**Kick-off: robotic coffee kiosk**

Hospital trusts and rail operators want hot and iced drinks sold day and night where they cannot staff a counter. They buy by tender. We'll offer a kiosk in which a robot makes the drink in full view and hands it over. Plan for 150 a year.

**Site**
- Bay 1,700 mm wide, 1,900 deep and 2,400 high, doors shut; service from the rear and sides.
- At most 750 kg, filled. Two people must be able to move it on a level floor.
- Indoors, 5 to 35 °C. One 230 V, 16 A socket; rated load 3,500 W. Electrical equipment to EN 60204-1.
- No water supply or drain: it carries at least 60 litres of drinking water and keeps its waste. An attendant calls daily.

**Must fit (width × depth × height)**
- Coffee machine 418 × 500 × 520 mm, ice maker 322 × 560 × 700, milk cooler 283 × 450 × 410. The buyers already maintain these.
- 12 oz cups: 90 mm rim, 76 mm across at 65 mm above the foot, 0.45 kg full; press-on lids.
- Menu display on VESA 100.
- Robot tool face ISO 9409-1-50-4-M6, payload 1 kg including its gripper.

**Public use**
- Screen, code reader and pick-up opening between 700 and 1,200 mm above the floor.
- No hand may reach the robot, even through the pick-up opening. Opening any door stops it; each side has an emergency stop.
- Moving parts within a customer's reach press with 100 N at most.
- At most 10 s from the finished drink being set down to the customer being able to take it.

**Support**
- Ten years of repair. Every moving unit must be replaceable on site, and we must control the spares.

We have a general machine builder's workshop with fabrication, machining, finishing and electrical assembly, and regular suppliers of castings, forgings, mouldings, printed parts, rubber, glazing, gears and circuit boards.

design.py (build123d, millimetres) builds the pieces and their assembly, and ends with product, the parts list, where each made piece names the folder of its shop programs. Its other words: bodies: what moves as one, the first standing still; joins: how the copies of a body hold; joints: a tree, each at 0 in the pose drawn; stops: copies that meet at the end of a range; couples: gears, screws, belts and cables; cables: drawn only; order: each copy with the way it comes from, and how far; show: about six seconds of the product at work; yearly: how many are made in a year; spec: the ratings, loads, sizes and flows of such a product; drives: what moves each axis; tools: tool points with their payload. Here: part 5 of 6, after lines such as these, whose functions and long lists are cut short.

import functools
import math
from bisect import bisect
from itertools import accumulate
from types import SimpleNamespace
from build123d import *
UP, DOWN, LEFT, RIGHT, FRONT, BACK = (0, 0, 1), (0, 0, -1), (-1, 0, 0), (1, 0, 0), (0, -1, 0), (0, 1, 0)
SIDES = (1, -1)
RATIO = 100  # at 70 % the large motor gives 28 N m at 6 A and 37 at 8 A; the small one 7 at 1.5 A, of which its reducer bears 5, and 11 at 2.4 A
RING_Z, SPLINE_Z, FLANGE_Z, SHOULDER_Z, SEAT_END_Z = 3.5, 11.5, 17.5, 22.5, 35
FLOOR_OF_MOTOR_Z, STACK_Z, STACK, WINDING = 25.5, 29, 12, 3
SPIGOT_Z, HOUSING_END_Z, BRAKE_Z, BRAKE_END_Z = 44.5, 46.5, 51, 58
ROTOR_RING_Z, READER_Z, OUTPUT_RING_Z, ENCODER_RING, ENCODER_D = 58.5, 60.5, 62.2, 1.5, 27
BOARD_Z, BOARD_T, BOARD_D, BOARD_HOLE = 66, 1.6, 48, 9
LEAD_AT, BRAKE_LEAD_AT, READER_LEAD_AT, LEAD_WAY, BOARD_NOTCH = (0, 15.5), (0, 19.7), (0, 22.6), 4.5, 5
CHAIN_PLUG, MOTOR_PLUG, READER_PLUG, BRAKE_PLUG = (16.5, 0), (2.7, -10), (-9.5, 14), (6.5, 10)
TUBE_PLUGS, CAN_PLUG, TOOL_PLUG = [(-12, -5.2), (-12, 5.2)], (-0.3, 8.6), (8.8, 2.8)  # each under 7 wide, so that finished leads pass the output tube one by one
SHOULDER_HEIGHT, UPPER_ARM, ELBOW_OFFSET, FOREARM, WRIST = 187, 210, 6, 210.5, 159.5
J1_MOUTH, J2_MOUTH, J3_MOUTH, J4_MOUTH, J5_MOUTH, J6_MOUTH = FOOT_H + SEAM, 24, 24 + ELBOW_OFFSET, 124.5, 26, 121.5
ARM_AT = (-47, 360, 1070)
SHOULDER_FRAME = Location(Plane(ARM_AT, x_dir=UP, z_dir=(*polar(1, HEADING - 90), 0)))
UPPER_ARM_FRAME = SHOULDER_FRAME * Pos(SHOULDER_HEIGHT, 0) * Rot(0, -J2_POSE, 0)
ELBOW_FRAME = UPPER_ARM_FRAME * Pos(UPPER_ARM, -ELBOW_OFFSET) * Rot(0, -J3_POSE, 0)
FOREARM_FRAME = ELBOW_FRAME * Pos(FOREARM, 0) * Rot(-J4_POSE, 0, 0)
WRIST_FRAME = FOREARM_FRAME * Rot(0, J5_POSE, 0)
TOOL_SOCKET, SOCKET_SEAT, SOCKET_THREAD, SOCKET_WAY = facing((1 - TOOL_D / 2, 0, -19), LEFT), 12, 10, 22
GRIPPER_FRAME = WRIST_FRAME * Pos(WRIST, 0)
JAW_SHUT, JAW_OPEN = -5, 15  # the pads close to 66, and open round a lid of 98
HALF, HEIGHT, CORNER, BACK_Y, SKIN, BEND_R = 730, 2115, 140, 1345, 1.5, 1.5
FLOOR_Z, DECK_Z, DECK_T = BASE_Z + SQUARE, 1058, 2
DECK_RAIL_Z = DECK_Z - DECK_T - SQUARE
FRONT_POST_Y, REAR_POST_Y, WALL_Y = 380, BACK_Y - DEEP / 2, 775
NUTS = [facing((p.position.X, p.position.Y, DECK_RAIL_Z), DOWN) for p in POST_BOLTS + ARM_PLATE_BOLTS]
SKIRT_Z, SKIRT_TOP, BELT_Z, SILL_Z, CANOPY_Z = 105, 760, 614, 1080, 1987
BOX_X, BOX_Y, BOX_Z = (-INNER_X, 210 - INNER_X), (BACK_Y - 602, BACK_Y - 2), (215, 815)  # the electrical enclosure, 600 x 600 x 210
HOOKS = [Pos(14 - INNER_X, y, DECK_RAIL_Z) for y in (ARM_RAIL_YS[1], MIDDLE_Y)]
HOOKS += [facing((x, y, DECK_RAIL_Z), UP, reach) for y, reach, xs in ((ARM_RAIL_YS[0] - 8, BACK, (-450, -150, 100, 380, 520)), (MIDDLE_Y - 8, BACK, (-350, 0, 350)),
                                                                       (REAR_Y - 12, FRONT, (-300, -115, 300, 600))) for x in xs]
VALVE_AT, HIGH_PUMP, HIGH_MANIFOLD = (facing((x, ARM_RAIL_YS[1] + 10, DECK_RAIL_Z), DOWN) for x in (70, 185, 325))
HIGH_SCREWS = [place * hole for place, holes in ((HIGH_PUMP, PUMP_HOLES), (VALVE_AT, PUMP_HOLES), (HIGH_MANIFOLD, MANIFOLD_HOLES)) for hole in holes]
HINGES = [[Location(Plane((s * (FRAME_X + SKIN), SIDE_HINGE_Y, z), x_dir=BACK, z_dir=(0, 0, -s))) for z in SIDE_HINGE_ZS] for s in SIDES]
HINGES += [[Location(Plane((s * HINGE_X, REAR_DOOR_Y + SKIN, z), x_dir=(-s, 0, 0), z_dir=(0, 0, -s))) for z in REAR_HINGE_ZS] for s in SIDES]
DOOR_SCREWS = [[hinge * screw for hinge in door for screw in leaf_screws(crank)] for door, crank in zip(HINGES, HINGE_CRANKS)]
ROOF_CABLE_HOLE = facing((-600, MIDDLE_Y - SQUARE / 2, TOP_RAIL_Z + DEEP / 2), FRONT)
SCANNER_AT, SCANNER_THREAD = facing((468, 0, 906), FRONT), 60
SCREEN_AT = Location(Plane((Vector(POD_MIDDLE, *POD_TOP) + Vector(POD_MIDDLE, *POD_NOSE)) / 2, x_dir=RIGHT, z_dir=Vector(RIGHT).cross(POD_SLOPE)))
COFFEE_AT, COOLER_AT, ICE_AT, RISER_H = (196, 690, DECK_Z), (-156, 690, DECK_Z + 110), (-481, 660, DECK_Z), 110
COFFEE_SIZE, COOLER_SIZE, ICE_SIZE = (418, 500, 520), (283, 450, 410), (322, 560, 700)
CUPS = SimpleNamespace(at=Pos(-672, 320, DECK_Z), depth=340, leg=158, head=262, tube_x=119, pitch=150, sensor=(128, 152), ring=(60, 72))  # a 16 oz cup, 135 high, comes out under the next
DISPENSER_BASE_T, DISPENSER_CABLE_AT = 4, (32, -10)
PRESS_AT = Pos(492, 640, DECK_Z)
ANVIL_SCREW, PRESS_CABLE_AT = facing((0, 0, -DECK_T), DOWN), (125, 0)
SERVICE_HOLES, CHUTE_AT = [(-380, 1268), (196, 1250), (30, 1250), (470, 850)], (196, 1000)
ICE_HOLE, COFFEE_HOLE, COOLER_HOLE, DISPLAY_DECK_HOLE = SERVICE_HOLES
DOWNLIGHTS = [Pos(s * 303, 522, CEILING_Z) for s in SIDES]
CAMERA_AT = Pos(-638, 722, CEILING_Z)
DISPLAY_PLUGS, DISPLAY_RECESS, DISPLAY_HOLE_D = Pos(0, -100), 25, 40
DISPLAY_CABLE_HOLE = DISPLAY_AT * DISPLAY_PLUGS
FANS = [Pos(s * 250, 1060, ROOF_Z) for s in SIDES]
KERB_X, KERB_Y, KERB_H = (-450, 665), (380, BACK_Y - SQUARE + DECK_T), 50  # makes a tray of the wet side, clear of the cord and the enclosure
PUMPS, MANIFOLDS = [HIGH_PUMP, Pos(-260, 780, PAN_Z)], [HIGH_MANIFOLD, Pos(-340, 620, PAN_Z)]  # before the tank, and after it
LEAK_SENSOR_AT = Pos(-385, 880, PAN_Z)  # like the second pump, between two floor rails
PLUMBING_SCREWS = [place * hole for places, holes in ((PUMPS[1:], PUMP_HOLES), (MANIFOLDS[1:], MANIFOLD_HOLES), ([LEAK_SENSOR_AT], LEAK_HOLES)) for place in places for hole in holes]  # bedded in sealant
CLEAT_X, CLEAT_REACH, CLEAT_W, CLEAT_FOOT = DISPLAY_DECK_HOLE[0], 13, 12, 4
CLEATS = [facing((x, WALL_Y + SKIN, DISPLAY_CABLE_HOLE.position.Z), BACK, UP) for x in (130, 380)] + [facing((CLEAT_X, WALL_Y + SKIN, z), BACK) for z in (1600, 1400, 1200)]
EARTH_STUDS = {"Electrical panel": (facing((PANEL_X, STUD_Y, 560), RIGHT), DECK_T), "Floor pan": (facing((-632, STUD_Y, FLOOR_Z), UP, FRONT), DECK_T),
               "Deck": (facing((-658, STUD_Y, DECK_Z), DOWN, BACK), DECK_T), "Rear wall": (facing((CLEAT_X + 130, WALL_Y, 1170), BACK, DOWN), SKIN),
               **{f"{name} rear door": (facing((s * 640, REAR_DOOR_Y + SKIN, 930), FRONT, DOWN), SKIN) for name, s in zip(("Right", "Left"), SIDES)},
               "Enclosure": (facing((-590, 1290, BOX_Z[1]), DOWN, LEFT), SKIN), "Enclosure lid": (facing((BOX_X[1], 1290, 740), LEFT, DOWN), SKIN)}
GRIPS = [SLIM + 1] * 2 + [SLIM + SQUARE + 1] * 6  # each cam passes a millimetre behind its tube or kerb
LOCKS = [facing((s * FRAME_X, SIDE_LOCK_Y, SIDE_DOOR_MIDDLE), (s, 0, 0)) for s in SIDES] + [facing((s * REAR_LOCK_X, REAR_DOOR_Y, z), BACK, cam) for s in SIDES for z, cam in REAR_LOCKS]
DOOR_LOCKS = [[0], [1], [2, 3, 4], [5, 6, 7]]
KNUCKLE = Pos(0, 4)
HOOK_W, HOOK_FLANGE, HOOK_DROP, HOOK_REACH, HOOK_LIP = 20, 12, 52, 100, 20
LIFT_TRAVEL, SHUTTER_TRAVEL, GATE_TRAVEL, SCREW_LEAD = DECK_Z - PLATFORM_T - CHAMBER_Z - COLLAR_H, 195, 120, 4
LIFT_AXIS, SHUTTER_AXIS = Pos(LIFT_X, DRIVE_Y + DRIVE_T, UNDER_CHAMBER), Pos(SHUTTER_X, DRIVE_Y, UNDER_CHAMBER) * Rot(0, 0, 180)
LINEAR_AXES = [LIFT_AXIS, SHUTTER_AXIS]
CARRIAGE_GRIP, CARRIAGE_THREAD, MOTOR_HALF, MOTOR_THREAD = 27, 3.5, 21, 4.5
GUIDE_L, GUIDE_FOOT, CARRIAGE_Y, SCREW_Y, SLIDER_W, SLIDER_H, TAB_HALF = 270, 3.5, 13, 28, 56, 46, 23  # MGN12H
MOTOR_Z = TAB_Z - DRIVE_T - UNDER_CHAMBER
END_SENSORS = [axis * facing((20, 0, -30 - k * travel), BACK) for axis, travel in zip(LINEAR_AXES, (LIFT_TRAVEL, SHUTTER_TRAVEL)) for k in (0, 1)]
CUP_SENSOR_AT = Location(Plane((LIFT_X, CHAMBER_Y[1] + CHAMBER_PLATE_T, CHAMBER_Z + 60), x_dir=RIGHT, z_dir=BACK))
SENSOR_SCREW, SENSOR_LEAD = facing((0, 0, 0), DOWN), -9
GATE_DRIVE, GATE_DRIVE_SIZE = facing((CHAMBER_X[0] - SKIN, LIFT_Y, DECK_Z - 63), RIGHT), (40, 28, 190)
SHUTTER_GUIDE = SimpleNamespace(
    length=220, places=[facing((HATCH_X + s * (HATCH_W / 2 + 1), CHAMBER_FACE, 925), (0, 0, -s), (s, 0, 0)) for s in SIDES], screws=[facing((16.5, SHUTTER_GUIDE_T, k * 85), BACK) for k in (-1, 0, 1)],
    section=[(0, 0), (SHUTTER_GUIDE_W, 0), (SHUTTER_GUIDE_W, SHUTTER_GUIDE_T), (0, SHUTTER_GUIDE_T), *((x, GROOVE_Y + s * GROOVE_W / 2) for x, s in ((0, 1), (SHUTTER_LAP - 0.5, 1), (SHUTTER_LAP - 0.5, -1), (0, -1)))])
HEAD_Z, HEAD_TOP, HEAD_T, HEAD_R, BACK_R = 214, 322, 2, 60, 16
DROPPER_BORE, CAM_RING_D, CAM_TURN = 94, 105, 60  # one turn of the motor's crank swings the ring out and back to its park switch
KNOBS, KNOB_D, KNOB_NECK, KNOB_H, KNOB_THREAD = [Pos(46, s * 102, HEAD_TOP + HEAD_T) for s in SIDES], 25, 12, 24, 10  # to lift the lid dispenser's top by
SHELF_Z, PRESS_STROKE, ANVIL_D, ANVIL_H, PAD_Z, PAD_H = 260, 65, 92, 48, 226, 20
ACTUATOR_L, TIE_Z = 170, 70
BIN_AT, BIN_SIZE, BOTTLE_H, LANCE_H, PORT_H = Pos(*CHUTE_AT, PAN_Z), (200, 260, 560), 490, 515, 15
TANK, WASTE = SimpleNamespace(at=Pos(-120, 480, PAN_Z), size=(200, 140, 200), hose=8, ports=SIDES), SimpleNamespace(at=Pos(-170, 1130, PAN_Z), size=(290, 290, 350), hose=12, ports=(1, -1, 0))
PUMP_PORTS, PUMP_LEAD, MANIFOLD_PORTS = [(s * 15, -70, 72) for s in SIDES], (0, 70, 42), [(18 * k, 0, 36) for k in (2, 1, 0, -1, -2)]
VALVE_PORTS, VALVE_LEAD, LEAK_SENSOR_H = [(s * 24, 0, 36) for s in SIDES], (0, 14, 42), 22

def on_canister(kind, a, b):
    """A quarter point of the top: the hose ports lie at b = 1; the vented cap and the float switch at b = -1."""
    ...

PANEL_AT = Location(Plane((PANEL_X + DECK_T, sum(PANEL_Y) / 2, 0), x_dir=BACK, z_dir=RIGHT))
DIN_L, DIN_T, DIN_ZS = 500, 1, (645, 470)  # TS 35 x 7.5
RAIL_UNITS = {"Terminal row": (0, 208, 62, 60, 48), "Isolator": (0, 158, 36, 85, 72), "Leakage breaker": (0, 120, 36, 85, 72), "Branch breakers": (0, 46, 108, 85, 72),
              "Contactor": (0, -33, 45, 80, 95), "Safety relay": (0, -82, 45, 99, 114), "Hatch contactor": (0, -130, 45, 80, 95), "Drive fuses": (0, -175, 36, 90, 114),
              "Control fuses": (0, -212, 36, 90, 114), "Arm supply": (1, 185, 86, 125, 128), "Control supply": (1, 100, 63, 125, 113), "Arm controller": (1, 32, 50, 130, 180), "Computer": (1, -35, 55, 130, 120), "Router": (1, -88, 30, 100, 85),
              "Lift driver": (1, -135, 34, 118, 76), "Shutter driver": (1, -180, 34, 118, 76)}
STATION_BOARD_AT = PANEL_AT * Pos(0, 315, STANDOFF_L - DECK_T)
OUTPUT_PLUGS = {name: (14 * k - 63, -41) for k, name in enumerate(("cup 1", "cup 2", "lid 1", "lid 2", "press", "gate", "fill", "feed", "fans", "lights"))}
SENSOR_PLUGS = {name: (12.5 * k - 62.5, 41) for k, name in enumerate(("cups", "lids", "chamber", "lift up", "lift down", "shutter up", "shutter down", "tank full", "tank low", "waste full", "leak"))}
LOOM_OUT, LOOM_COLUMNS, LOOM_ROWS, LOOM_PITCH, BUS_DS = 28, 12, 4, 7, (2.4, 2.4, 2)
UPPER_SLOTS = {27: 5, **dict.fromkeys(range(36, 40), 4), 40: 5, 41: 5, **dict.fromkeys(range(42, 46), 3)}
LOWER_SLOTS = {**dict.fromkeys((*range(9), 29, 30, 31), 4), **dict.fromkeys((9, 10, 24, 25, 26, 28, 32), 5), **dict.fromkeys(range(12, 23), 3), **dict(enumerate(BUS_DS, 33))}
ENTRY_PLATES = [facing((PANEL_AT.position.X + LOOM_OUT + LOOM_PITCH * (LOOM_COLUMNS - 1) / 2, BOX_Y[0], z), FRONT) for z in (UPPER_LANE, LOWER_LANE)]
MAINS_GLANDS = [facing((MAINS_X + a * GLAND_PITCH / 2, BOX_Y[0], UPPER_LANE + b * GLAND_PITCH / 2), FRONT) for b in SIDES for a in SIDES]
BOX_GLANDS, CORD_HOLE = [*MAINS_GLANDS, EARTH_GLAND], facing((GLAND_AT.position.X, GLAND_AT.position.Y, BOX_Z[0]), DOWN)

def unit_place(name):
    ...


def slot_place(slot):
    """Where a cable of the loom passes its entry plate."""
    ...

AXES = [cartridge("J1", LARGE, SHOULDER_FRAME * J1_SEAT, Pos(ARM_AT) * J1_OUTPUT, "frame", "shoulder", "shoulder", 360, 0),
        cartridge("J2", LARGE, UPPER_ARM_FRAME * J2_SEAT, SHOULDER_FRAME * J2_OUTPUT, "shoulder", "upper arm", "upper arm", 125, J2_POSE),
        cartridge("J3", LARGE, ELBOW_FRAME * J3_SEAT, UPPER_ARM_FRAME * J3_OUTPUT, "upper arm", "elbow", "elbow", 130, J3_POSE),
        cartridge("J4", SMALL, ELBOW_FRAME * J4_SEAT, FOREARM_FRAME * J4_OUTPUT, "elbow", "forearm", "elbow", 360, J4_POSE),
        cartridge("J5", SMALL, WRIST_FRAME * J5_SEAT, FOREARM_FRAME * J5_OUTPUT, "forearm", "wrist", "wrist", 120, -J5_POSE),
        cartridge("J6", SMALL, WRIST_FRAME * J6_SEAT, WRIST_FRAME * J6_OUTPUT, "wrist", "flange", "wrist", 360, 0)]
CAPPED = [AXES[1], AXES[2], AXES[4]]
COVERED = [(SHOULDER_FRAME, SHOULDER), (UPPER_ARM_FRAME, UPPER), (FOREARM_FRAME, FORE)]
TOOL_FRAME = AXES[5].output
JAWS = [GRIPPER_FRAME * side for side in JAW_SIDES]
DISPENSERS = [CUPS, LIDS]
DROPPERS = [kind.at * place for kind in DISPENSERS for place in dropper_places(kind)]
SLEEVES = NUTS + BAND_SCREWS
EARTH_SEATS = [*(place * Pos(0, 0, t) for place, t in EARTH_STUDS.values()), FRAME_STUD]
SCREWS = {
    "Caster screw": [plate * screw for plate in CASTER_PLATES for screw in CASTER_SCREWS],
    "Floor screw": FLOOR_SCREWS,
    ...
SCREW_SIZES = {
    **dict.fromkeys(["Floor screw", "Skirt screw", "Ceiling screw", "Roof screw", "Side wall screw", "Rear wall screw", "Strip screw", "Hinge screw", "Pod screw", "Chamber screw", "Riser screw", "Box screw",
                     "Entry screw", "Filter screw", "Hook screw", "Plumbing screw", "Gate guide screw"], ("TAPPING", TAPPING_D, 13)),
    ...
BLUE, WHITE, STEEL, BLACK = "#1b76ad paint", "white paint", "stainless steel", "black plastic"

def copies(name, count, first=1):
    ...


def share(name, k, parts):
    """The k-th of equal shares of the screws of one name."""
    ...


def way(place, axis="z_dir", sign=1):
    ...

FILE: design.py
def parts_of(k):
    """The copies in the k-th cartridge."""
    size, own = AXES[k].size, k % 3 + 1
    sized = {key.replace(" ", "_"): f"{size.name} {key}-{own}" for key in ("bearing ring", "circular spline", "output ring", "flexspline", "wave generator", "motor housing", "stator", "rotor", "rear plate", "brake", "brake disc", "lip seal")}
    shared = {key.lower().replace(" ", "_"): f"{key}-{k + 1}" for key in ("Rotor shaft", "Rotor encoder ring", "Encoder reader", "Output encoder ring", "Output tube", "Drive board", "Dowel", "Lead sleeve",
                                                                         "Tube bush", "Snap ring", "Wave washer", "Brake hub", "Heat block", "Heat pad")}
    return SimpleNamespace(**sized, **shared, inner=[f"Bearing inner-{k + n}" for n in (1, 7)], outer=[f"Bearing outer-{k + n}" for n in (1, 7)],
                           seam_ring=("Foot seam ring-1", *copies("Large seam ring", 2), *copies("Small seam ring", 3))[k], link=("Shoulder-1", "Upper arm-1", "Elbow-1", "Elbow-1", "Wrist-1", "Wrist-1")[k],
                           mount=copies("Mount screw", len(size.mount_angles), 1 + sum(len(a.size.mount_angles) for a in AXES[:k])), hold=share("Reducer screw", k, 6),
                           brake_screws=share("Brake screw", k, 6), board_screws=share("Board screw", k, 6), output_screws=share(f"{size.name} output screw", own - 1, 3))


def leaves(kind, door):
    count = len(HINGES[door])
    return copies(f"{'Side' if door < 2 else 'Rear'} {kind} leaf", count, count * (door % 2) + 1)


def door_tubes(door):
    """The stiles, and the rails between them."""
    return ([f"Door stile-{door + 1}"], []) if door < 2 else (copies("Rear door stile", 2, 2 * door - 3), copies("Rear door rail", 3, 3 * door - 5))


def earthing(sheet):
    """The stud, washer, tag and nut on one sheet."""
    return [f"{name}-{list(EARTH_STUDS).index(sheet) + 1}" for name in ("Earth stud", "Toothed washer", "Earth tag", "Earth nut")]


PARTS = [parts_of(k) for k in range(6)]
DOOR_NAMES, DOOR_COPIES = ["right door", "left door", "right rear door", "left rear door"], [*copies("Side door", 2), "Right rear door-1", "Left rear door-1"]
LOCK_COPIES, PLUG_COPIES = (copies(f"Side {name}", 2) + copies(f"Rear {name}", len(LOCKS) - 2) for name in ("lock", "lock plug"))
CAM_NAMES = [f"{name} cam" for name in DOOR_NAMES[:2]] + [f"{name} {level} cam" for name in DOOR_NAMES[2:] for level in ("top", "middle", "foot")]
BODIES = {
    "frame": [],
    "shoulder": ["Shoulder-1", "Shoulder cover-1", "Cable bush-1", *share("Cover screw", 0, 3)],
    "upper arm": ["Upper arm-1", "Upper arm cover-1", "Cable bush-2", "Large cap-1", *share("Cover screw", 1, 3), *share("Cap screw", 0, 3)],
    "elbow": ["Elbow-1", "Large cap-2", *share("Cap screw", 1, 3)],
    "forearm": ["Forearm-1", "Forearm cover-1", "Cable bush-3", *share("Cover screw", 2, 3)],
    "wrist": ["Wrist-1", "Small cap-1", *share("Cap screw", 2, 3)],
    "flange": ["Tool flange-1", "Tool socket-1", "Tool dowel-1", "Gripper-1", *copies("Gripper screw", 4)],
    **{name: [f"Gripper jaw-{k + 1}", f"Finger-{k + 1}", f"Finger pad-{k + 1}", *share("Finger screw", k, 2)] for k, name in enumerate(("near jaw", "far jaw"))},
    "lift": ["Carriage-1", "Lift slider-1", "Lead nut-1", "Lift rod-1", "Lift platform-1", "Rod screw-1", "Platform screw-1", *share("Carriage screw", 0, 2), *share("Nut screw", 0, 2)],
    "shutter": ["Carriage-2", "Shutter slider-1", "Lead nut-2", "Shutter-1", "Shutter edge-1", *copies("Shutter screw", 2), *share("Carriage screw", 1, 2), *share("Nut screw", 1, 2)],
    "lift screw": ["Lead screw-1"], "shutter screw": ["Lead screw-2"],
    "gate": ["Gate-1", "Gate rod-1", "Gate screw-3"],
    "press": ["Actuator rod-1", "Press pad-1"],
    **{name: [DOOR_COPIES[k], *(copy for n in DOOR_LOCKS[k] for copy in (LOCK_COPIES[n], f"Lock nut-{n + 1}")), *leaves("door", k), *sum(door_tubes(k), []), *(earthing(name.capitalize()) if k > 1 else [])]
       for k, name in enumerate(DOOR_NAMES)},
    **{name: [PLUG_COPIES[n], f"Lock cam-{n + 1}", f"Cam screw-{n + 1}"] for n, name in enumerate(CAM_NAMES)},
}
JOINTS, COUPLES, DRIVES, JOINS, STOPS = [], [], [], [], []
for a, p in zip(AXES, PARTS):
    BODIES[a.housed_in] += [p.bearing_ring, p.circular_spline, p.motor_housing, p.stator, p.rear_plate, p.brake, p.lip_seal, p.encoder_reader, p.drive_board, p.seam_ring, p.lead_sleeve,
                            p.snap_ring, p.wave_washer, p.heat_block, p.heat_pad, *p.outer, *p.mount, *p.hold, *p.brake_screws, *p.board_screws]
    BODIES[a.parent if a.housed_in == a.child else a.child] += [p.output_ring, p.flexspline, p.output_tube, p.output_encoder_ring, p.dowel, *p.output_screws]
    BODIES[f"{a.name} rotor"] = [p.rotor_shaft, p.rotor, p.wave_generator, p.brake_hub, p.brake_disc, p.tube_bush, p.rotor_encoder_ring, *p.inner]
    line = {"at": (a.case * Pos(0, 0, (RING_Z + SPLINE_Z) / 2)).position, "axis": way(a.case)}
    JOINTS += [{"name": a.name, "type": "hinge", "on": a.parent, "moves": a.child, **line, "range": [-a.limit - a.pose, a.limit - a.pose]},
               {"name": f"{a.name} rotor", "type": "hinge", "on": a.housed_in, "moves": f"{a.name} rotor", **line}]
    COUPLES.append({"follows": f"{a.name} rotor", "drive": a.name, "ratio": RATIO if a.housed_in == a.child else -RATIO, "between": [p.wave_generator, p.flexspline], "unit": True})
    DRIVES.append({"joint": a.name, "by": [p.stator, p.rotor], "rated": a.size.rated, "peak": a.size.peak, "speed": 180, "brake": True})
    JOINS += [[p.outer[0], p.motor_housing, "press"], [p.snap_ring, p.motor_housing, "snap"], [p.seam_ring, p.link, "press"], [p.lip_seal, p.seam_ring, "press"], [p.dowel, p.output_ring, "press"], [p.lead_sleeve, p.rear_plate, "press"],
              *([hub, p.rotor_shaft, "press"] for hub in (*p.inner, p.wave_generator, p.brake_hub, p.tube_bush)), [p.heat_block, p.brake, "glue"], [p.heat_pad, p.heat_block, "glue"],
              [p.stator, p.motor_housing, "glue"], [p.rotor, p.rotor_shaft, "glue"], [p.rotor_encoder_ring, p.rotor_shaft, "glue"],
              [p.output_tube, p.output_ring, "glue"], [p.output_tube, p.flexspline, "glue"], [p.output_encoder_ring, p.output_tube, "glue"]]

# A greased screw of 4 mm lead works at 52 to 63 %. The drivers limit the torque to 0.07 N m on the lift (57 to 69 N) and 0.05 N m on the shutter (41 to 50 N), and back off when the encoder falls behind.
# With the power off the motors' detent, 0.015 N m, holds both: their weight asks for 0.005 at most.
for k, (name, axis, travel, force, speed) in enumerate((("lift", LIFT_AXIS, LIFT_TRAVEL, 55, 80), ("shutter", SHUTTER_AXIS, SHUTTER_TRAVEL, 40, 100)), 1):
    JOINTS += [{"name": name, "type": "slide", "on": "frame", "moves": name, "at": (axis * Pos(0, 5, -SLIDER_H / 2)).position, "axis": DOWN, "range": [0, travel]},
               {"name": f"{name} screw", "type": "hinge", "on": "frame", "moves": f"{name} screw", "at": (axis * Pos(0, SCREW_Y, MOTOR_Z)).position, "axis": UP}]
    COUPLES.append({"follows": f"{name} screw", "drive": name, "ratio": 360 / SCREW_LEAD, "between": [f"Lead screw-{k}", f"Lead nut-{k}"], "unit": True})
    DRIVES.append({"joint": name, "by": [f"Stepper-{k}", f"Lead screw-{k}"], "rated": force, "peak": 1.25 * force, "speed": speed})
    STOPS.append({"joint": name, "at": 0, "between": [f"{name.title()} slider-1", "Chamber-1"]})
STOPS += [{"joint": "lift", "at": LIFT_TRAVEL, "between": ["Lift platform-1", "Rod collar-1"]}, {"joint": "shutter", "at": SHUTTER_TRAVEL, "between": ["Shutter-1", "Drive plate-1"]}]

JOINTS += [{"name": name, "type": "slide", "on": "flange", "moves": name, "at": (jaw * Pos(53.5, 0, 3.5)).position, "axis": way(jaw, "y_dir"), "range": [JAW_SHUT, JAW_OPEN]} for name, jaw in zip(("near jaw", "far jaw"), JAWS)]
JOINTS.append({"name": "press", "type": "slide", "on": "frame", "moves": "press", "at": (PRESS_AT * Pos(0, 0, SHELF_Z)).position, "axis": DOWN, "range": [0, PRESS_STROKE]})
JOINTS.append({"name": "gate", "type": "slide", "on": "frame", "moves": "gate", "at": GATE_DRIVE.position, "axis": RIGHT, "range": [0, GATE_TRAVEL], "after": {"lift": LIFT_TRAVEL}})

COUPLES.append({"follows": "far jaw", "drive": "near jaw", "ratio": 1, "between": ["Gripper jaw-2", "Gripper jaw-1"], "unit": True})
DRIVES += [{"joint": "near jaw", "by": ["Gripper-1", "Gripper jaw-1"], "rated": 40, "peak": 50, "speed": 50}, {"joint": "press", "by": ["Actuator case-1", "Actuator rod-1"], "rated": 100, "peak": 150, "speed": 40},
           {"joint": "gate", "by": ["Gate actuator-1", "Gate rod-1"], "rated": 60, "peak": 70, "speed": 60}]

for place, (kind, dispenser, k) in zip(DROPPERS, ((*pair, k) for pair in zip(("Cup", "Lid"), DISPENSERS) for k in (1, 2))):
    name = f"{kind.lower()} dropper {k}"
    BODIES[name] = [f"{kind} cam ring-{k}"]
    JOINTS.append({"name": name, "type": "hinge", "on": "frame", "moves": name, "at": (place * Pos(0, 0, sum(dispenser.ring) / 2)).position, "axis": UP, "range": [0, CAM_TURN]})
    DRIVES.append({"joint": name, "by": [f"{kind} dropper-{k}", *BODIES[name]], "rated": 1, "peak": 2, "speed": 120})

for k, name in enumerate(DOOR_NAMES):
    JOINTS += [{"name": name, "type": "hinge", "on": "frame", "moves": name, "at": (HINGES[k][0] * KNUCKLE).position, "axis": way(HINGES[k][0]), "range": [0, 180 if k < 2 else 215],
                "after": {CAM_NAMES[n]: 90 for n in DOOR_LOCKS[k]}, "holds_by": "hand"},
               *({"name": CAM_NAMES[n], "type": "hinge", "on": name, "moves": CAM_NAMES[n], "at": LOCKS[n].position, "axis": way(LOCKS[n]), "range": [0, 90], "holds_by": [LOCK_COPIES[n], PLUG_COPIES[n]]} for n in DOOR_LOCKS[k])]
    stiles, rails = door_tubes(k)
    JOINS += [[piece, DOOR_COPIES[k], "weld"] for piece in (*leaves("door", k), *stiles, *rails)] + [[rail, stile, "weld"] for rail in rails for stile in stiles]


# ---------------------------------------------------------------- joins
def welds(*pairs):
    """MIG on the frames, TIG on sheet."""
    return [[one, other, "weld"] for ones, other in pairs for one in ones]


for k in (1, 2):
    posts = [f"Front post-{k}", f"Wall post-{k}", f"Rear post-{k}"]
    JOINS += welds(([*copies("Cross rail", 4), *copies("Leg", 3, 3 * k - 2), *copies("Caster plate", 2, 2 * k - 1)], f"Base rail-{k}"),
                   ([*copies("Leg", 3, 3 * k - 2), *copies("Cross rail", 2, 5), *copies("Arm rail", 2)], f"Deck rail-{k}"),
                   ([f"Caster plate-{2 * k - 1}"], "Cross rail-1"), ([f"Caster plate-{2 * k}"], "Cross rail-4"),
                   ([*posts, *copies("Roof rail", 3)], f"Top rail-{k}"), *(([foot], post) for foot, post in zip(copies("Post foot", 3, 3 * k - 2), posts)),
                   (["Pod face-1", "Pod floor-1"], f"Pod cheek-{k}"), (["Press base-1", "Press column-1", "Press cover-1", "Press tie-1"], f"Press cheek-{k}"),
                   ([f"Pan kerb-{k}"], "Floor pan-1"))
for k in (1, 2, 3):
    JOINS += welds(([f"Front leg-{k}", "Cross rail-1"], f"Base outrigger-{k}"), ([f"Front leg-{k}", "Arm rail-1"], f"Deck outrigger-{k}"))
for kind in ("Cup", "Lid"):
    JOINS += welds(([f"{kind} base-1", f"{kind} head floor-1"], f"{kind} pedestal-1"), ([f"{kind} head band-1"], f"{kind} head floor-1"))
JOINS += welds(*(([f"Weld nut-{k}"], f"Caster plate-{k}") for k in range(1, 5)), (["Band rib-1", *copies("Band boss", 8), *copies("Band boss", 6, 13)], "Belt-1"), (["Band rib-2", *copies("Band boss", 4, 9)], "Canopy-1"),
               (["Chamber back-1", "Chamber front-1", "Drive plate-1", "Rod collar-1", "Drain stub-1", "Gutter shield-1", "Gutter end-1"], "Chamber-1"), (["Gutter shield-1", "Gutter end-1"], "Gutter-1"),
               (["Drain stub-2"], "Gutter end-1"), (["Pan kerb-1"], "Pan kerb-2"),
               (["Press column-1"], "Press base-1"), (["Sill bead-1"], "Deck-1"), (["Valance-1"], "Ceiling-1"), (["Frame stud-1"], "Leg-5"))
SLEEVED = [*(f"Deck rail-{k}" for k in (1, 1, 1, 2, 2, 2)), *2 * copies("Arm rail", 2), *(f"Leg-{k}" for k in (1, 1, 3, 3, 4, 4, 6, 6)), *(f"Top rail-{k}" for k in (1, 1, 2, 2)),
           *(f"Front leg-{k}" for k in (1, 1, 2, 2, 3, 3))]
JOINS += [[sleeve, tube, "weld"] for sleeve, tube in zip(copies("Crush sleeve", len(SLEEVES)), SLEEVED)]
JOINS += [["Light strip-1", "Belt-1", "glue"], ["White magazine-1", "Cup head top-1", "glue"], *([f"Finger pad-{k}", f"Finger-{k}", "glue"] for k in (1, 2)),
          ["Shutter edge-1", "Shutter-1", "glue"], ["Rod wiper-1", "Rod collar-1", "press"], *([dowel, "Arm plate-1", "press"] for dowel in copies("Foot dowel", 2)),
          ["Tool dowel-1", "Tool flange-1", "press"], *([earthing(sheet)[0], f"{sheet}-1", "press"] for sheet in EARTH_STUDS), *([stud, "Rear wall-1", "press"] for stud in copies("Cleat stud", len(CLEATS))),
          *([bush, link, "press"] for bush, link in zip(copies("Cable bush", 3), ("Shoulder-1", "Upper arm-1", "Forearm-1"))),
          *([f"Suction lance-{k}", f"Water bottle-{k}", "rests"] for k in range(1, 5)),
          *([light, "Ceiling-1", "snap"] for light in copies("Downlight", 2)), *([post, "Electrical panel-1", "press"] for post in copies("Standoff", 4)),
          *([f"{name}-1", f"Mounting rail-{unit[0] + 1}", "snap"] for name, unit in RAIL_UNITS.items()),
          *([tube, dropper, "rests"] for tube, dropper in zip(copies("Magazine tube", 3), ["Cup dropper-2", *copies("Lid dropper", 2)])),
          *([vessel, "Floor pan-1", "rests"] for vessel in (*copies("Water bottle", 4), "Waste canister-1", "Grounds bin-1", "Transfer tank-1"))]


# ---------------------------------------------------------------- order of assembly
def put(names, come_from=None, travel=60):
    return {"put": [names] if isinstance(names, str) else list(names), **({"from": come_from, "travel": travel} if come_from else {})}


def drive_in(name, chosen=None, reach=lambda at: (), lift=3):
    """Steps that put screws in along their own axes; reach gives the way on from there for those that sit under something."""
    by_path = {}
    for copy, place in zip(copies(name, len(SCREWS[name])), SCREWS[name]):
        if chosen is None or copy in chosen:
            by_path.setdefault((tuple(way(place, sign=SCREW_SIZES[name][2] + lift)), *reach(place.position)), []).append(copy)
    return [{"put": names, "path": path} for path, names in by_path.items()]


def from_behind(at):
    return [(0, BACK_Y + 50, 0)]


def from_the_side(at):
    return [(math.copysign(HALF + 50, at.X), 0, 0)]


def behind_canister(at):
    """The waste canister stands close before the left rear door's foot cam, so that its screw comes up from the tray."""
    return [(0, 0, -KERB_H / 2)] if at.X < 0 and at.Z < SKIRT_TOP else []


def into_band(at):
    return [(0, 0, 100)] if at.Z > CANOPY_Z else from_behind(at)


def group(name, steps, come_from=None, travel=60, **more):
    """What is built aside, and the step that brings it in."""
    return [{"group": name, "steps": steps}, {**put(f"@{name}", come_from, travel), **more}]


def earthed(sheet):
    """A sheet with its earth stud."""
    (stud, *on_stud), place = earthing(sheet), EARTH_STUDS[sheet][0]
    return [put(f"{sheet}-1"), put(stud, way(place, sign=-1), 15), *(put(copy, way(place), 15) for copy in on_stud)]


def cartridge_steps(k):
    a, p = AXES[k], PARTS[k]
    rear, front = way(a.case), way(a.case, sign=-1)
    # The dowel is pressed into the bare output bearing, whose back lies on the anvil.
    reducer = [put([p.bearing_ring, p.output_ring]), put(p.dowel, front, 10), put([p.circular_spline, p.flexspline], rear, 25)]
    steps = [put(p.motor_housing), put([p.inner[0], p.outer[0]], rear, 30), put(p.snap_ring, rear, 30), put(p.stator, rear, 25),
             *group(f"{a.name} shaft", [put(p.rotor_shaft), put(p.tube_bush, rear, 10), put(p.rotor, rear, 35), put([p.inner[1], p.outer[1]], rear, 20)], rear, 40),
             put(p.wave_generator, front, 10), put(p.rear_plate, rear, 20), put(p.wave_washer, rear, 15), put(p.brake_hub, rear, 15),
             put([p.brake, p.brake_disc], rear, 15), *drive_in("Brake screw", p.brake_screws), put(p.lead_sleeve, rear, 15),
             *group(f"{a.name} reducer", reducer, front, 15), *drive_in("Reducer screw", p.hold),
             put(p.output_tube, rear, 75), put(p.rotor_encoder_ring, rear, 10), put(p.encoder_reader, rear, 10), put(p.output_encoder_ring, rear, 10),
             put(p.heat_block, rear, 10), put(p.heat_pad, rear, 10), put(p.drive_board, rear, 10), *drive_in("Board screw", p.board_screws)]
    return [*group(f"{a.name} cartridge", steps, front, 85), *drive_in("Mount screw", p.mount), put(p.seam_ring, front, 15), put(p.lip_seal, front, 15)]


def onto_output(k):
    return drive_in(f"{AXES[k].size.name} output screw", PARTS[k].output_screws)


def arm_steps():
    into, out_of = [way(a.case) for a in AXES], [way(a.case, sign=-1) for a in AXES]
    along_tool = way(GRIPPER_FRAME, "x_dir")
    steps = [put("Shoulder-1"), *cartridge_steps(0), put("Arm foot-1", out_of[0], 20), *onto_output(0), put("Arm socket-1", DOWN, 20),
             *group("arm plate", [put("Arm plate-1"), put(copies("Foot dowel", 2), UP, 10)], DOWN, 20), *drive_in("Foot bolt", reach=lambda at: [(math.copysign(150, at.X - ARM_AT[0]), math.copysign(150, at.Y - ARM_AT[1]), 0)]),
             *group("upper arm", [put("Upper arm-1"), *cartridge_steps(1)], into[1], 150), *onto_output(1),
             *group("elbow", [put("Elbow-1"), *cartridge_steps(2), *cartridge_steps(3)], into[2], 130), *onto_output(2),
             put("Forearm-1", out_of[3], 15), *onto_output(3),
             *group("wrist", [put("Wrist-1"), *cartridge_steps(4), *cartridge_steps(5)], into[4], 15), *onto_output(4),
             *group("tool flange", [put("Tool flange-1"), put("Tool socket-1", way(TOOL_FRAME * TOOL_SOCKET), 12), put("Tool dowel-1", along_tool, 10)], out_of[5], 15), *onto_output(5),
             *(put(bush, way(frame, "y_dir"), 25) for bush, (frame, _) in zip(copies("Cable bush", 3), COVERED)),
             *(put(cover, way(frame, "y_dir"), 20) for cover, (frame, _) in zip(("Shoulder cover-1", "Upper arm cover-1", "Forearm cover-1"), COVERED)), *drive_in("Cover screw"),
             *(put(cap, way(a.case), 20) for cap, a in zip(("Large cap-1", "Large cap-2", "Small cap-1"), CAPPED)), *drive_in("Cap screw"),
             put(["Gripper-1", *copies("Gripper jaw", 2)], along_tool, 15), *drive_in("Gripper screw")]
    for k, jaw in enumerate(JAWS, 1):
        steps += group(f"finger {k}", [put(f"Finger-{k}"), put(f"Finger pad-{k}", way(jaw, "y_dir", -1), 20)], way(jaw, "y_dir"), 20)
    return steps + drive_in("Finger screw")


def linear_axis_steps(k):
    out = way(LINEAR_AXES[k], "y_dir")
    slider_copy = ("Lift slider-1", "Shutter slider-1")[k]
    return [put([f"Guide rail-{k + 1}", f"Carriage-{k + 1}"], out, 70), *drive_in("Guide screw", share("Guide screw", k, 2)), put(copies("End sensor", 2, 2 * k + 1), out, 25),
            put(copies("Sensor nut", 2, 2 * k + 1), way(LINEAR_AXES[k], "y_dir", -1), 70),
            put(slider_copy, out, 60), *drive_in("Carriage screw", share("Carriage screw", k, 2)),
            put([f"Stepper-{k + 1}", f"Lead screw-{k + 1}", f"Lead nut-{k + 1}"], DOWN, 290), *drive_in("Stepper screw", share("Stepper screw", k, 2)), *drive_in("Nut screw", share("Nut screw", k, 2))]


def dispenser_steps(kind, k):
    top = group("knobbed top", [put("Lid head top-1"), put(copies("Head knob", len(KNOBS)), UP, 10), *drive_in("Knob screw")], UP) if kind == "Lid" else [put("Cup head top-1", UP)]
    return [put(f"{kind} base-1"), put(f"{kind} pedestal-1", UP), put(f"{kind} head floor-1", UP), put(f"{kind} head band-1", UP),
            put(f"Cup sensor-{k + 1}", DOWN, 30), *drive_in("Sensor screw", [f"Sensor screw-{k + 1}"]), put(f"Head grommet-{k + 1}", UP, 10),
            *(put([f"{kind} dropper-{n}", f"{kind} cam ring-{n}"], UP, 120) for n in (1, 2)), *drive_in("Dropper screw", share("Dropper screw", k, 2)),
            *top, *drive_in("Head screw", share("Head screw", k, 2))]


def cam_steps(n):
    return [put(f"Lock cam-{n + 1}", way(LOCKS[n], sign=-1), 10), *drive_in("Cam screw", [f"Cam screw-{n + 1}"], behind_canister)]


def door_steps(k):
    """A door is hung with its upper cams hooked behind the frame; a side door comes with its wall."""
    lock, hooked, last = LOCKS[DOOR_LOCKS[k][0]], DOOR_LOCKS[k][:2], DOOR_LOCKS[k][2:]
    out, inward = way(lock), way(lock, sign=-1)
    steps = [*(earthed(DOOR_NAMES[k].capitalize()) if k > 1 else [put(DOOR_COPIES[k])]), *(put(tubes, inward, 30) for tubes in door_tubes(k) if tubes),
             *(put(pair, out, 30) for pair in zip(leaves("hinge", k), leaves("door", k)))]
    for n in DOOR_LOCKS[k]:
        steps += [put([LOCK_COPIES[n], PLUG_COPIES[n]], out, GRIPS[n] + 10), put(f"Lock nut-{n + 1}", inward, GRIPS[n] + 10), *(cam_steps(n) if n in hooked else [])]
    if k < 2:
        steps += [put(f"Side wall-{k + 1}", inward, 40), put([f"Stop button-{k + 1}", f"Key switch-{k + 1}"], out, 20), put([f"Stop button box-{k + 1}", f"Key switch box-{k + 1}"], inward, 20)]
    return [*group(DOOR_NAMES[k], steps, path=[way(lock, "x_dir", -26 if k < 2 else -14), way(lock, sign=80)]), *drive_in("Hinge screw", copies("Hinge screw", len(DOOR_SCREWS[k]), 1 + sum(map(len, DOOR_SCREWS[:k])))),
            *(step for n in last for step in cam_steps(n))]


LOWER_FRAME = [put(copies("Base rail", 2)), put(copies("Cross rail", 4), UP), put(copies("Caster plate", 4), DOWN), put(copies("Weld nut", 4), UP), put(copies("Leg", 6), UP),
               put(copies("Deck rail", 2), UP), put([*copies("Cross rail", 2, 5), *copies("Arm rail", 2)], UP), put([*copies("Base outrigger", 3), *copies("Deck outrigger", 3)], FRONT), put(copies("Front leg", 3), FRONT),
               put(copies("Crush sleeve", 10), UP), put(copies("Crush sleeve", 4, 11), RIGHT), put(copies("Crush sleeve", 4, 15), LEFT), put(copies("Crush sleeve", 6, 23), FRONT),
               put("Frame stud-1", RIGHT, 15), *(put(f"{name}-{len(EARTH_SEATS)}", RIGHT, 15) for name in ("Toothed washer", "Earth tag", "Earth nut")),
               *(put([f"Caster fork-{k}", f"Caster wheel-{k}"], DOWN) for k in range(1, 5)), *drive_in("Caster screw"), put(copies("Foot nut", 4), DOWN), put(copies("Levelling foot", 4), DOWN)]
PANEL = [*earthed("Electrical panel"), put(copies("Standoff", 4), RIGHT, 15), put(copies("Mounting rail", 2), RIGHT), *drive_in("Rail screw"),
         put("Station board-1", RIGHT), *drive_in("Station board screw"), put([f"{name}-1" for name in RAIL_UNITS], RIGHT, 20)]
ENCLOSURE_BOX = [*earthed("Enclosure"), put(["Upper entry plate-1", "Lower entry plate-1"], FRONT, 10), *drive_in("Entry screw"), put([*copies("Mains gland", len(MAINS_GLANDS)), "Earth gland-1"], FRONT, 15),
                 put(copies("Gland nut", len(BOX_GLANDS), 2), BACK, 15), put("Cord grommet-1", DOWN, 10)]
HATCH = [put("Chamber-1"), put("Chamber back-1", BACK), put("Chamber front-1", FRONT), put("Drive plate-1", DOWN), put("Rod collar-1", UP), put("Drain stub-1", DOWN, 10),
         put(["Gutter shield-1", "Gutter end-1"], DOWN), put("Gutter-1", DOWN), put("Drain stub-2", RIGHT, 10), put("Rod wiper-1", UP, 10),
         put("Cup sensor-3", BACK), *drive_in("Sensor screw", ["Sensor screw-3"]), put(["Gate actuator-1", "Gate rod-1"], LEFT, 30), *drive_in("Gate screw", copies("Gate screw", 2)),
         *group("gate", [put("Gate-1"), put("Gate guide-1", FRONT, 20), put("Gate guide-2", BACK, 20)], UP, 80), *drive_in("Gate guide screw"), *drive_in("Gate screw", ["Gate screw-3"], lambda at: [(0, 0, 100)], 160),
         put("Safety sensor-1", FRONT, 25), put("Safety sensor-2", BACK, 25), put(copies("Sensor nut", 2, 5), BACK, 25), *linear_axis_steps(0), *linear_axis_steps(1),
         put("Lift rod-1", UP), *drive_in("Rod screw", reach=from_behind, lift=12), put("Lift platform-1", UP), *drive_in("Platform screw"), put("Shutter-1", FRONT), *drive_in("Shutter screw"), put("Shutter edge-1", UP),
         put(copies("Shutter guide", 2), UP, SHUTTER_GUIDE.length + 30), *drive_in("Shutter guide screw")]
UPPER_FRAME = [put(copies("Top rail", 2)), put(copies("Roof rail", 3), UP, 70), put([*copies("Front post", 2), *copies("Wall post", 2), *copies("Rear post", 2)], DOWN), put(copies("Post foot", 6), DOWN),
               put(copies("Crush sleeve", 2, 19), RIGHT), put(copies("Crush sleeve", 2, 21), LEFT), put(copies("Post grommet", 2), BACK, 10),
               *group("ceiling", [put("Ceiling-1"), put("Valance-1", DOWN), put(copies("Downlight", 2), DOWN, 40)], path=[[0, 0, -40], [0, -850, 0]]),
               *group("rear wall", [*earthed("Rear wall"), put(copies("Cleat stud", len(CLEATS)), FRONT, 15), *(put(copies(name, len(CLEATS)), BACK, 15) for name in ("Cable cleat", "Cleat nut")),
                                    put("Display grommet-1", BACK, 10), put("Display-1", FRONT), *drive_in("Display screw")], BACK, 640), *drive_in("Rear wall screw"), *drive_in("Ceiling screw"),
               put(["Camera-1", "Camera lens-1"], DOWN), *drive_in("Camera screw")]
LID_PRESS = [put("Press base-1"), put("Press column-1", UP), put("Press cheek-1", FRONT), put("Press cheek-2", BACK), put("Press cover-1", UP, 240), put("Press tie-1", RIGHT),
         {"put": ["Actuator case-1", "Actuator rod-1"], "path": [[0, 0, -200], [-120, 0, 0]]}, *drive_in("Actuator screw", reach=lambda at: [(-150, 0, 0)], lift=15), put("Press pad-1", DOWN, 20),
         put("Press back-1", RIGHT), *drive_in("Press back screw")]
BELT = [put("Belt-1"), put("Band rib-1", UP), put(copies("Band boss", 4), LEFT), put(copies("Band boss", 4, 5), RIGHT), put(copies("Band boss", 6, 13), BACK), put("Light strip-1", DOWN, 120),
        *group("pod", [put("Pod face-1"), put("Pod floor-1", DOWN), put("Pod cheek-1", LEFT), put("Pod cheek-2", RIGHT), put("Touchscreen-1", way(SCREEN_AT), 40), *drive_in("Screen screw")], FRONT), *drive_in("Pod screw"),
        *group("hatch frame", [put("Hatch frame-1"), put(copies("Light curtain", 2), BACK, 25), *drive_in("Curtain screw")], BACK), *drive_in("Hatch screw"), put("Scanner-1", FRONT), put("Scanner nut-1", BACK)]
SLID_IN = [[0, 0, KERB_H + 10], [0, 1000, 0]]
ORDER = [
    *group("lower frame", LOWER_FRAME),
    *group("floor pan", [*earthed("Floor pan"), put("Pan kerb-1", UP), put("Pan kerb-2", UP)], BACK, 1400), *drive_in("Floor screw", reach=from_behind, lift=60), put("Cord gland-1", UP), put("Gland nut-1", DOWN, 80),
    *group("enclosure", ENCLOSURE_BOX, RIGHT, 200), *drive_in("Box screw", lift=250), *group("electrical panel", PANEL, RIGHT, 230), *drive_in("Panel screw", lift=250),
    put("Filter fan-1", BACK, 70), put("Outlet filter-1", FRONT, 30), *drive_in("Filter screw"),
    *group("enclosure lid", [*earthed("Enclosure lid"), put("Isolator handle-1", RIGHT, 20), put("Handle nut-1", LEFT, 20)], RIGHT), *drive_in("Enclosure screw"),
    put(["Water pump-2", "Manifold-2", "Leak sensor-1", "Transfer tank-1"], UP), *drive_in("Plumbing screw", copies("Plumbing screw", len(PLUMBING_SCREWS), len(HIGH_SCREWS) + 1), lift=100),
    *group("deck", [*earthed("Deck"), put("Sill bead-1", UP), put(copies("Deck grommet", len(SERVICE_HOLES)), UP, 10)], UP), *group("hatch", HATCH, DOWN, 60), *drive_in("Chamber screw"),
    *group("arm", arm_steps(), UP), *group("upper frame", UPPER_FRAME, UP, 1100), *drive_in("Post bolt", reach=from_the_side),
    *drive_in("Arm plate bolt", reach=lambda at: [(-250, math.copysign(250, at.Y - ARM_AT[1]), 0)]), put(copies("Frame nut", len(NUTS)), DOWN, 25), {"put": ["Arm plug-1"], "path": [[0, 0, -120], [0, BACK_Y, 0]]},
    put("Door switch-1", RIGHT), put("Door switch-2", LEFT), put(copies("Door switch", 2, 3), DOWN, 15), *drive_in("Switch screw"),
    *group("cup dispenser", dispenser_steps("Cup", 0), UP), *group("lid dispenser", dispenser_steps("Lid", 1), UP), *group("lid press", LID_PRESS, UP), *drive_in("Station screw", reach=from_behind, lift=60),
    put("Press anvil-1", LEFT, 10), *drive_in("Anvil screw", reach=from_behind, lift=60), put(copies("Magazine tube", 3), UP, 60), put("White magazine-1", UP),
    put(["Coffee machine-1", "Coffee bay-1", "Coffee spout-1", "Coffee tank-1"], BACK, 720), put(["Ice maker-1", "Ice fascia-1", "Ice keys-1", "Ice grille-1"], BACK, 720),
    *group("cooler", [put("Cooler riser-1"), put("Milk cooler-1", UP), *drive_in("Appliance screw", copies("Appliance screw", 4, 9))], BACK, 720),
    *drive_in("Riser screw", reach=from_behind, lift=60), *drive_in("Appliance screw", copies("Appliance screw", 8), reach=from_behind, lift=60),
    put("Skirt-1", FRONT, 1400), *drive_in("Skirt screw"), *door_steps(0), *door_steps(1), *drive_in("Side wall screw"), put("Window-1", FRONT, 420), *drive_in("Window screw"),
    *group("belt", BELT, FRONT, 1400),
    *group("canopy", [put("Canopy-1"), put("Band rib-2", DOWN), put(copies("Band boss", 2, 9), LEFT), put(copies("Band boss", 2, 11), RIGHT)], FRONT, 1400), *drive_in("Band screw", reach=into_band),
    put("Service cover-1", RIGHT), put("Service cover-2", LEFT), *drive_in("Service screw"),
    *(step for k in (4, 1, 2, 3) for step in group(f"bottle {k}", [put(f"Water bottle-{k}"), put(f"Suction lance-{k}", UP, BOTTLE_H)], path=SLID_IN)), {"put": ["Waste canister-1", "Grounds bin-1"], "path": SLID_IN},
    *group("roof", [put("Roof-1"), put(copies("Fan", 2), DOWN), *drive_in("Fan screw")], UP), *drive_in("Roof screw"),
    put(copies("Cable hook", len(HOOKS)), DOWN, 20), *drive_in("Hook screw", reach=from_behind, lift=60),
    {"put": ["Water pump-1", "Manifold-1", "Fill valve-1"], "path": [[0, 0, -80], [0, BACK_Y, 0]]}, *drive_in("Plumbing screw", copies("Plumbing screw", len(HIGH_SCREWS)), from_behind, 100),
    put(copies("Back strip", 2), BACK), *drive_in("Strip screw"), *door_steps(2), *door_steps(3), put("Mains plug-1", UP),
]

# ---------------------------------------------------------------- cables and hoses
BEND_DIAMETERS = 3.25
GREY, BROWN, NEUTRAL, EARTH, RED, YELLOW, HOSE = "grey plastic", "brown plastic", "blue plastic", "#8db52c plastic", "red plastic", "yellow plastic", "#dfe8ea plastic"


def cable(d, finish, *corners):
    """A cable round a list of corners; each is a point on the frame or (body, point)."""
    bodies, points = zip(*((c[0], c[1]) if isinstance(c, tuple) and isinstance(c[0], str) else ("frame", Vector(c)) for c in corners))
    legs = [b - a for a, b in zip(points, points[1:])]
    ways = [leg.normalized() for leg in legs]
    turns = [0, *(math.radians(a.get_angle(b)) for a, b in zip(ways, ways[1:])), 0]
    radii = [leg.length / max(math.tan(a / 2) + math.tan(b / 2), 0.001) for leg, a, b in zip(legs, turns, turns[1:])]
    through = [[bodies[0], points[0], ways[0]]]
    for k in range(1, len(legs)):
        r, a, b = min(BEND_DIAMETERS * d, *radii[k - 1:k + 1]), ways[k - 1], ways[k]
        reach, middle = r * math.tan(turns[k] / 2), []
        if turns[k] > 1:
            middle = [[bodies[k], points[k] + (b - a).normalized() * (r / math.cos(turns[k] / 2) - r), (a + b).normalized()]]
        through += [[bodies[k], points[k] - a * reach, a], *middle, [bodies[k], points[k] + b * reach, b]]
    through.append([bodies[-1], points[-1], ways[-1]])
    return {"d": d, "finish": finish, "through": [through[0], *(q for p, q in zip(through, through[1:]) if (q[1] - p[1]).length > 0.2)]}


def spot(place, *point):
    return (place * Pos(*point)).position


def route(start, *moves):
    """Corners from a start; a move is a point, or an axis and the value to go to along it."""
    corners = [Vector(start)]
    for move in moves:
        along = isinstance(move, tuple) and isinstance(move[0], str)
        corners.append(Vector(*(move[1] if axis == move[0] else c for axis, c in zip("xyz", corners[-1]))) if along else Vector(move))
    return corners


# The arm's bus: two like pairs of 24 V and 0 V and the CAN pair lie side by side, and twist in the output tube of each joint.
BUS_LINES, PLUG_Z, NECK_Y = dict(zip((-2.2, 0, 2.2), zip(BUS_DS, (RED, RED, YELLOW)))), BOARD_Z + BOARD_T + 2, 46
CHAIN_END = (CHAIN_PLUG[0] + 4.5, PLUG_Z)


def in_link(body, frame, side, *points):
    return [(body, spot(frame, x, y, side)) for x, y in points]


def in_joint(k, side, *points):
    return [(AXES[k].housed_in, spot(AXES[k].case, r, side, z)) for r, z in points]


def to_board(k, side):
    """Out of the k-th output tube into the line's own plug beside it."""
    line = list(BUS_LINES).index(side)
    if line < len(TUBE_PLUGS):
        points = (0, side, PLUG_Z + 3), (TUBE_PLUGS[line][0] + 3.5, TUBE_PLUGS[line][1], PLUG_Z)
    else:
        points = (0, side, PLUG_Z + 8), (*CAN_PLUG, PLUG_Z + 8), (*CAN_PLUG, PLUG_Z + 2)
    return [(AXES[k].housed_in, spot(AXES[k].case, *point)) for point in points]


def bus_runs(side):
    return [[*in_joint(0, side, CHAIN_END, (33, PLUG_Z)), *in_link("shoulder", SHOULDER_FRAME, side, (122, NECK_Y), (SHOULDER_HEIGHT, NECK_Y)), *to_board(1, side)],
            [*in_joint(1, side, CHAIN_END, (38.5, PLUG_Z)), *in_link("upper arm", UPPER_ARM_FRAME, side, (38.5, -22), (68, -8), (108, 22), (145, NECK_Y), (UPPER_ARM, NECK_Y)), *to_board(2, side)],
            [*in_joint(2, side, CHAIN_END, (34, PLUG_Z)), *in_link("elbow", ELBOW_FRAME, side, (42, -28.3), (J4_MOUTH - PLUG_Z, -28.3)), *in_joint(3, side, CHAIN_END)],
            [*to_board(3, side)[::-1], *in_link("forearm", FOREARM_FRAME, side, (-71, 0), (-65, 26), (-46, NECK_Y - 2), (0, NECK_Y)), *to_board(4, side)],
            [*in_joint(4, side, CHAIN_END, (29.3, PLUG_Z)), *in_link("wrist", WRIST_FRAME, side, (29.3, -29.2), (J6_MOUTH - PLUG_Z, -29.2)), *in_joint(5, side, CHAIN_END)]]


def tool_leads():
    """The bus ends on the last board. The tool has a plug of its own there, behind the board's fuse."""
    def corners(side):
        x, y = TOOL_PLUG[0], TOOL_PLUG[1] + side
        return [*(("wrist", spot(AXES[5].case, *point)) for point in ((x, y, PLUG_Z - 1), (x, y, PLUG_Z + 4), (0, side, PLUG_Z + 4))),
                *(("flange", spot(TOOL_FRAME, r, side, TOOL_SOCKET.position.Z)) for r in (0, TOOL_SOCKET.position.X + 7))]
    return [cable(1.3, finish, *corners(side)) for side, finish in ((-1.4, RED), (0, BLACK), (1.4, YELLOW))]


def joint_leads(a):
    def lead(d, finish, *points):
        return cable(d, finish, *((a.housed_in, spot(a.case, *p)) for p in points))
    def arch(d, finish, start, z, plug, dx=0):
        return lead(d, finish, *((x + dx, y, level) for (x, y), level in ((start, z), (start, PLUG_Z + 5.5), (plug, PLUG_Z + 5.5), (plug, PLUG_Z))))
    phases = [lead(1.3, finish, (0.8 * k, y, STACK_Z + STACK + WINDING), (0.8 * k, y, BOARD_Z - 6), (1.4 * k, LEAD_AT[1], PLUG_Z + 7), (MOTOR_PLUG[0] + 2 * k, 2, PLUG_Z + 7), (MOTOR_PLUG[0] + 4 * k, MOTOR_PLUG[1] + 4, PLUG_Z))
              for k, y, finish in ((-1, LEAD_AT[1] - 0.45, BROWN), (0, LEAD_AT[1] + 0.9, BLACK), (1, LEAD_AT[1] - 0.45, GREY))]
    return [*phases, *(arch(1, finish, BRAKE_LEAD_AT, BRAKE_END_Z, BRAKE_PLUG, 0.6 * s) for s, finish in zip(SIDES, (RED, BLACK))), arch(1.5, GREY, READER_LEAD_AT, READER_Z + 1.2, READER_PLUG)]


# The loom runs forward along the panel in two lanes, out of the enclosure, up before it, and on under the deck. Each cable has a slot in it.
LOOM_Y, LOOM_Z, FRONT_RUN_Y, ROOF_RUN_Z, IN_HOOKS = BOX_Y[0] - 28, 990, 290, 2030, DECK_RAIL_Z - HOOK_DROP + 6
OVER_RAILS, BETWEEN_RAILS, UNDER_RAILS = DIN_ZS[0] + 67, DIN_ZS[1] + 95, DIN_ZS[1] - 80
ICE_BACK, COFFEE_BACK, COOLER_BACK = (at[1] + size[1] for at, size in ((ICE_AT, ICE_SIZE), (COFFEE_AT, COFFEE_SIZE), (COOLER_AT, COOLER_SIZE)))


def terminal(name, u, side, out):
    """A point on a rail unit's top (side 1) or bottom (-1), u behind its middle."""
    return spot(unit_place(name), u, side * RAIL_UNITS[name][3] / 2, out)


def board_plug(at):
    return spot(STATION_BOARD_AT, *at, BOARD_T + 2)


def jumper(d, finish, lane, out, *ends):
    """A wire between two rail units, by way of a lane."""
    a, b = (terminal(*end, out) for end in ends)
    return cable(d, finish, *route(a, ("z", lane), ("y", b.Y), b))


def out_of_box(slot, finish, source, *moves):
    """From a plug of the station board, or from (unit, u, side), along a lane and through its entry plate."""
    upper = slot in UPPER_SLOTS
    x, _, z = (ENTRY_PLATES[not upper] * slot_place(slot)).position
    if len(source) == 2:
        start = board_plug(source), ("x", x), Vector(x, BOX_Y[0] + 80, z)
    else:
        start = terminal(*source, x - PANEL_AT.position.X), ("z", z)
    return cable((UPPER_SLOTS if upper else LOWER_SLOTS)[slot], finish, *route(*start, ("y", LOOM_Y - LOOM_PITCH * (slot // LOOM_COLUMNS)), *moves))


def loom(slot, finish, source, *moves):
    return out_of_box(slot, finish, source, ("z", LOOM_Z - LOOM_PITCH * (slot // LOOM_COLUMNS)), *moves)


def forward(slot, x):
    """Along the front run under the deck."""
    return ("y", FRONT_RUN_Y + LOOM_PITCH * (slot % LOOM_COLUMNS)), ("x", x)


def up_through(hole, dx, dy, z):
    return ("y", hole[1] + dy), ("x", hole[0] + dx), ("z", z)


def to_roof(k, x):
    """Up the left rear corner, and across under the roof."""
    return *up_through(ICE_HOLE, -18, 6 * k - 6, DECK_Z + 30), ("x", -680), ("z", ROOF_RUN_Z - 6 * k), ("x", x)

def into_dispenser(slot, kind, dx, *points):
    hole = spot(kind.at, DISPENSER_CABLE_AT[0] + dx, DISPENSER_CABLE_AT[1])
    approach = (("y", hole.Y + 80),) if kind is CUPS else forward(slot, hole.X - 80)
    return *approach, Vector(hole.X, hole.Y, LOOM_Z - LOOM_PITCH * (slot // LOOM_COLUMNS)), ("z", DECK_Z + points[0][2]), *(spot(kind.at, *p) for p in points)


def to_display(d, side):
    """Along the middle hooks, up through the deck, along the cleats and in by the grommet. Side 1 is the mains lead's."""
    x, hole, lane = CLEAT_X, DISPLAY_CABLE_HOLE.position, side * CLEAT_REACH
    return (("x", x + lane), ("z", DECK_Z + 30), Vector(x + lane, WALL_Y + SKIN + d / 2, DECK_Z + 110), ("z", hole.Z + lane), ("x", hole.X + 88),
            hole + Vector(40, 35, 8 * side), ("x", hole.X), ("y", hole.Y - DISPLAY_RECESS))


def station_cables():
    found, inputs = [], list(SENSOR_PLUGS.values())
    for k, (kind, s) in enumerate((kind, s) for kind in DISPENSERS for s in (-1, 1)):
        y, z = s * kind.pitch / 2, HEAD_Z + 50
        found.append(loom(k, GREY, list(OUTPUT_PLUGS.values())[k], *into_dispenser(k, kind, 5 * s, (14, y, z), (kind.tube_x - 58, y, z))))
    for k, kind in enumerate(DISPENSERS):
        (x, y), z = (kind.sensor[0] + SENSOR_LEAD, kind.sensor[1]), HEAD_Z + 20
        found.append(loom(12 + k, BLACK, inputs[k], *into_dispenser(12 + k, kind, 0, *[(20, y, z)] * (kind is CUPS), (x, y, z), (x, y, HEAD_Z))))
    sensor = spot(CUP_SENSOR_AT, 0, 0, 27)
    found.append(loom(14, BLACK, SENSOR_PLUGS["chamber"], *forward(14, sensor.X), ("z", sensor.Z), sensor))
    for k, place in enumerate(END_SENSORS, 3):
        tail = spot(place, 0, 0, -18)
        way_in = (*forward(12 + k, tail.X + 40), ("z", tail.Z), ("y", tail.Y - 15), ("x", tail.X)) if k < 5 else (*forward(12 + k, tail.X), ("z", tail.Z))
        found.append(loom(12 + k, BLACK, inputs[k], *way_in, tail))
    for k, (driver, axis) in enumerate(zip(("Lift driver", "Shutter driver"), LINEAR_AXES)):
        motor = spot(axis, 0, SCREW_Y, MOTOR_Z - 43) + Vector(0, MOTOR_HALF, 0)
        found.append(loom(24 + k, GREY, (driver, -8, -1), *forward(24 + k, motor.X - 10), ("z", motor.Z), ("y", motor.Y)))
    hole, press, gate = spot(PRESS_AT, *PRESS_CABLE_AT), spot(PRESS_AT, 0, 0, SHELF_Z + ACTUATOR_L), spot(GATE_DRIVE, GATE_DRIVE_SIZE[0] / 2, 0, 25 - GATE_DRIVE_SIZE[2])
    return [*found, loom(4, GREY, OUTPUT_PLUGS["press"], ("y", hole.Y), ("x", hole.X), ("z", press.Z + 25), ("x", press.X), press),
            loom(5, GREY, OUTPUT_PLUGS["gate"], *forward(5, gate.X), ("y", gate.Y))]


def water_cables():
    """Each pump has an output of its own, and the valve opens with the first; floats and leak sensor each have an input."""
    (filling, feeding), (tank, waste) = [spot(pump, *PUMP_LEAD) for pump in PUMPS], [spot(kind.at * on_canister(kind, -1, -1), 0, 0, PORT_H) for kind in (TANK, WASTE)]
    valve, leak, clear = spot(VALVE_AT, *VALVE_LEAD), spot(LEAK_SENSOR_AT, 0, 0, LEAK_SENSOR_H), BOX_X[1] + 34
    found = [loom(9, GREY, OUTPUT_PLUGS["fill"], *forward(9, filling.X - 80), filling - Vector(0, 27, 0), filling),
             out_of_box(10, GREY, OUTPUT_PLUGS["feed"], ("x", clear + 6), ("y", feeding.Y + 40), ("x", feeding.X), ("z", feeding.Z), feeding)]
    found += [out_of_box(19 + k, BLACK, SENSOR_PLUGS[name], ("y", tank.Y + 6 * k - 3), ("z", tank.Z + 50), ("x", tank.X), ("z", tank.Z)) for k, name in enumerate(("tank full", "tank low"))]
    return [*found, cable(4, GREY, *route(filling - Vector(10, 0, 0), ("y", filling.Y - 14), ("x", valve.X), valve)),
            out_of_box(21, BLACK, SENSOR_PLUGS["waste full"], ("z", waste.Z + 40), ("x", clear), ("y", waste.Y), ("x", waste.X), waste),
            out_of_box(22, BLACK, SENSOR_PLUGS["leak"], ("x", leak.X), ("y", leak.Y), leak)]


def cabinet_cables():
    rail, lamps, lights = ROOF_CABLE_HOLE.position, [spot(light, s * 34, 0, 26) for light, s in zip(DOWNLIGHTS, (-1, 1))], OUTPUT_PLUGS["lights"]
    fan, screen, camera = spot(FANS[1], -45, 60, -12), spot(SCREEN_AT, 0, 0, -28), CAMERA_AT.position
    found = [loom(6, GREY, OUTPUT_PLUGS["fans"], *to_roof(2, fan.X), ("z", fan.Z), fan), cable(4, GREY, spot(FANS[1], 60, 45, -12), spot(FANS[0], -60, 45, -12)),
             loom(7, GREY, (lights[0] - 2, lights[1]), *to_roof(1, rail.X + 4), ("y", 860), ("z", lamps[0].Z + 3), ("y", lamps[0].Y), spot(DOWNLIGHTS[1], -34, 0, 29)), cable(4, GREY, *lamps),
             out_of_box(8, GREY, (lights[0] + 2, lights[1]), ("z", SKIRT_TOP + 25), ("x", 6 - HALF), ("z", BELT_Z + 15)),
             loom(26, NEUTRAL, ("Router", 0, -1), *to_roof(0, rail.X - 4), ("y", 860), ("z", rail.Z), ("y", camera.Y), ("x", camera.X), camera),
             loom(28, BLACK, ("Computer", -18, -1), ("y", DISPLAY_DECK_HOLE[1] - CLEAT_REACH), *to_display(LOWER_SLOTS[28], -1)),
             loom(29, BLACK, ("Computer", -11, -1), *forward(29, SCANNER_AT.position.X), ("z", SCANNER_AT.position.Z), ("y", 40)),
             loom(30, GREY, ("Computer", -4, -1), *up_through(COFFEE_HOLE, -18, -8, DECK_Z + 120), ("y", COFFEE_BACK)),
             loom(31, GREY, ("Computer", 3, -1), *up_through(ICE_HOLE, -6, -18, DECK_Z + 120), ("y", ICE_BACK))]
    for slot, source, dx in ((32, ("Computer", 10, -1), -8), (27, ("Control fuses", 0, 1), 8)):
        found.append(loom(slot, BLACK, source, *forward(slot, screen.X + dx), ("z", screen.Z - 27), ("y", screen.Y + 17), screen + Vector(dx, 0, 0)))
    return found
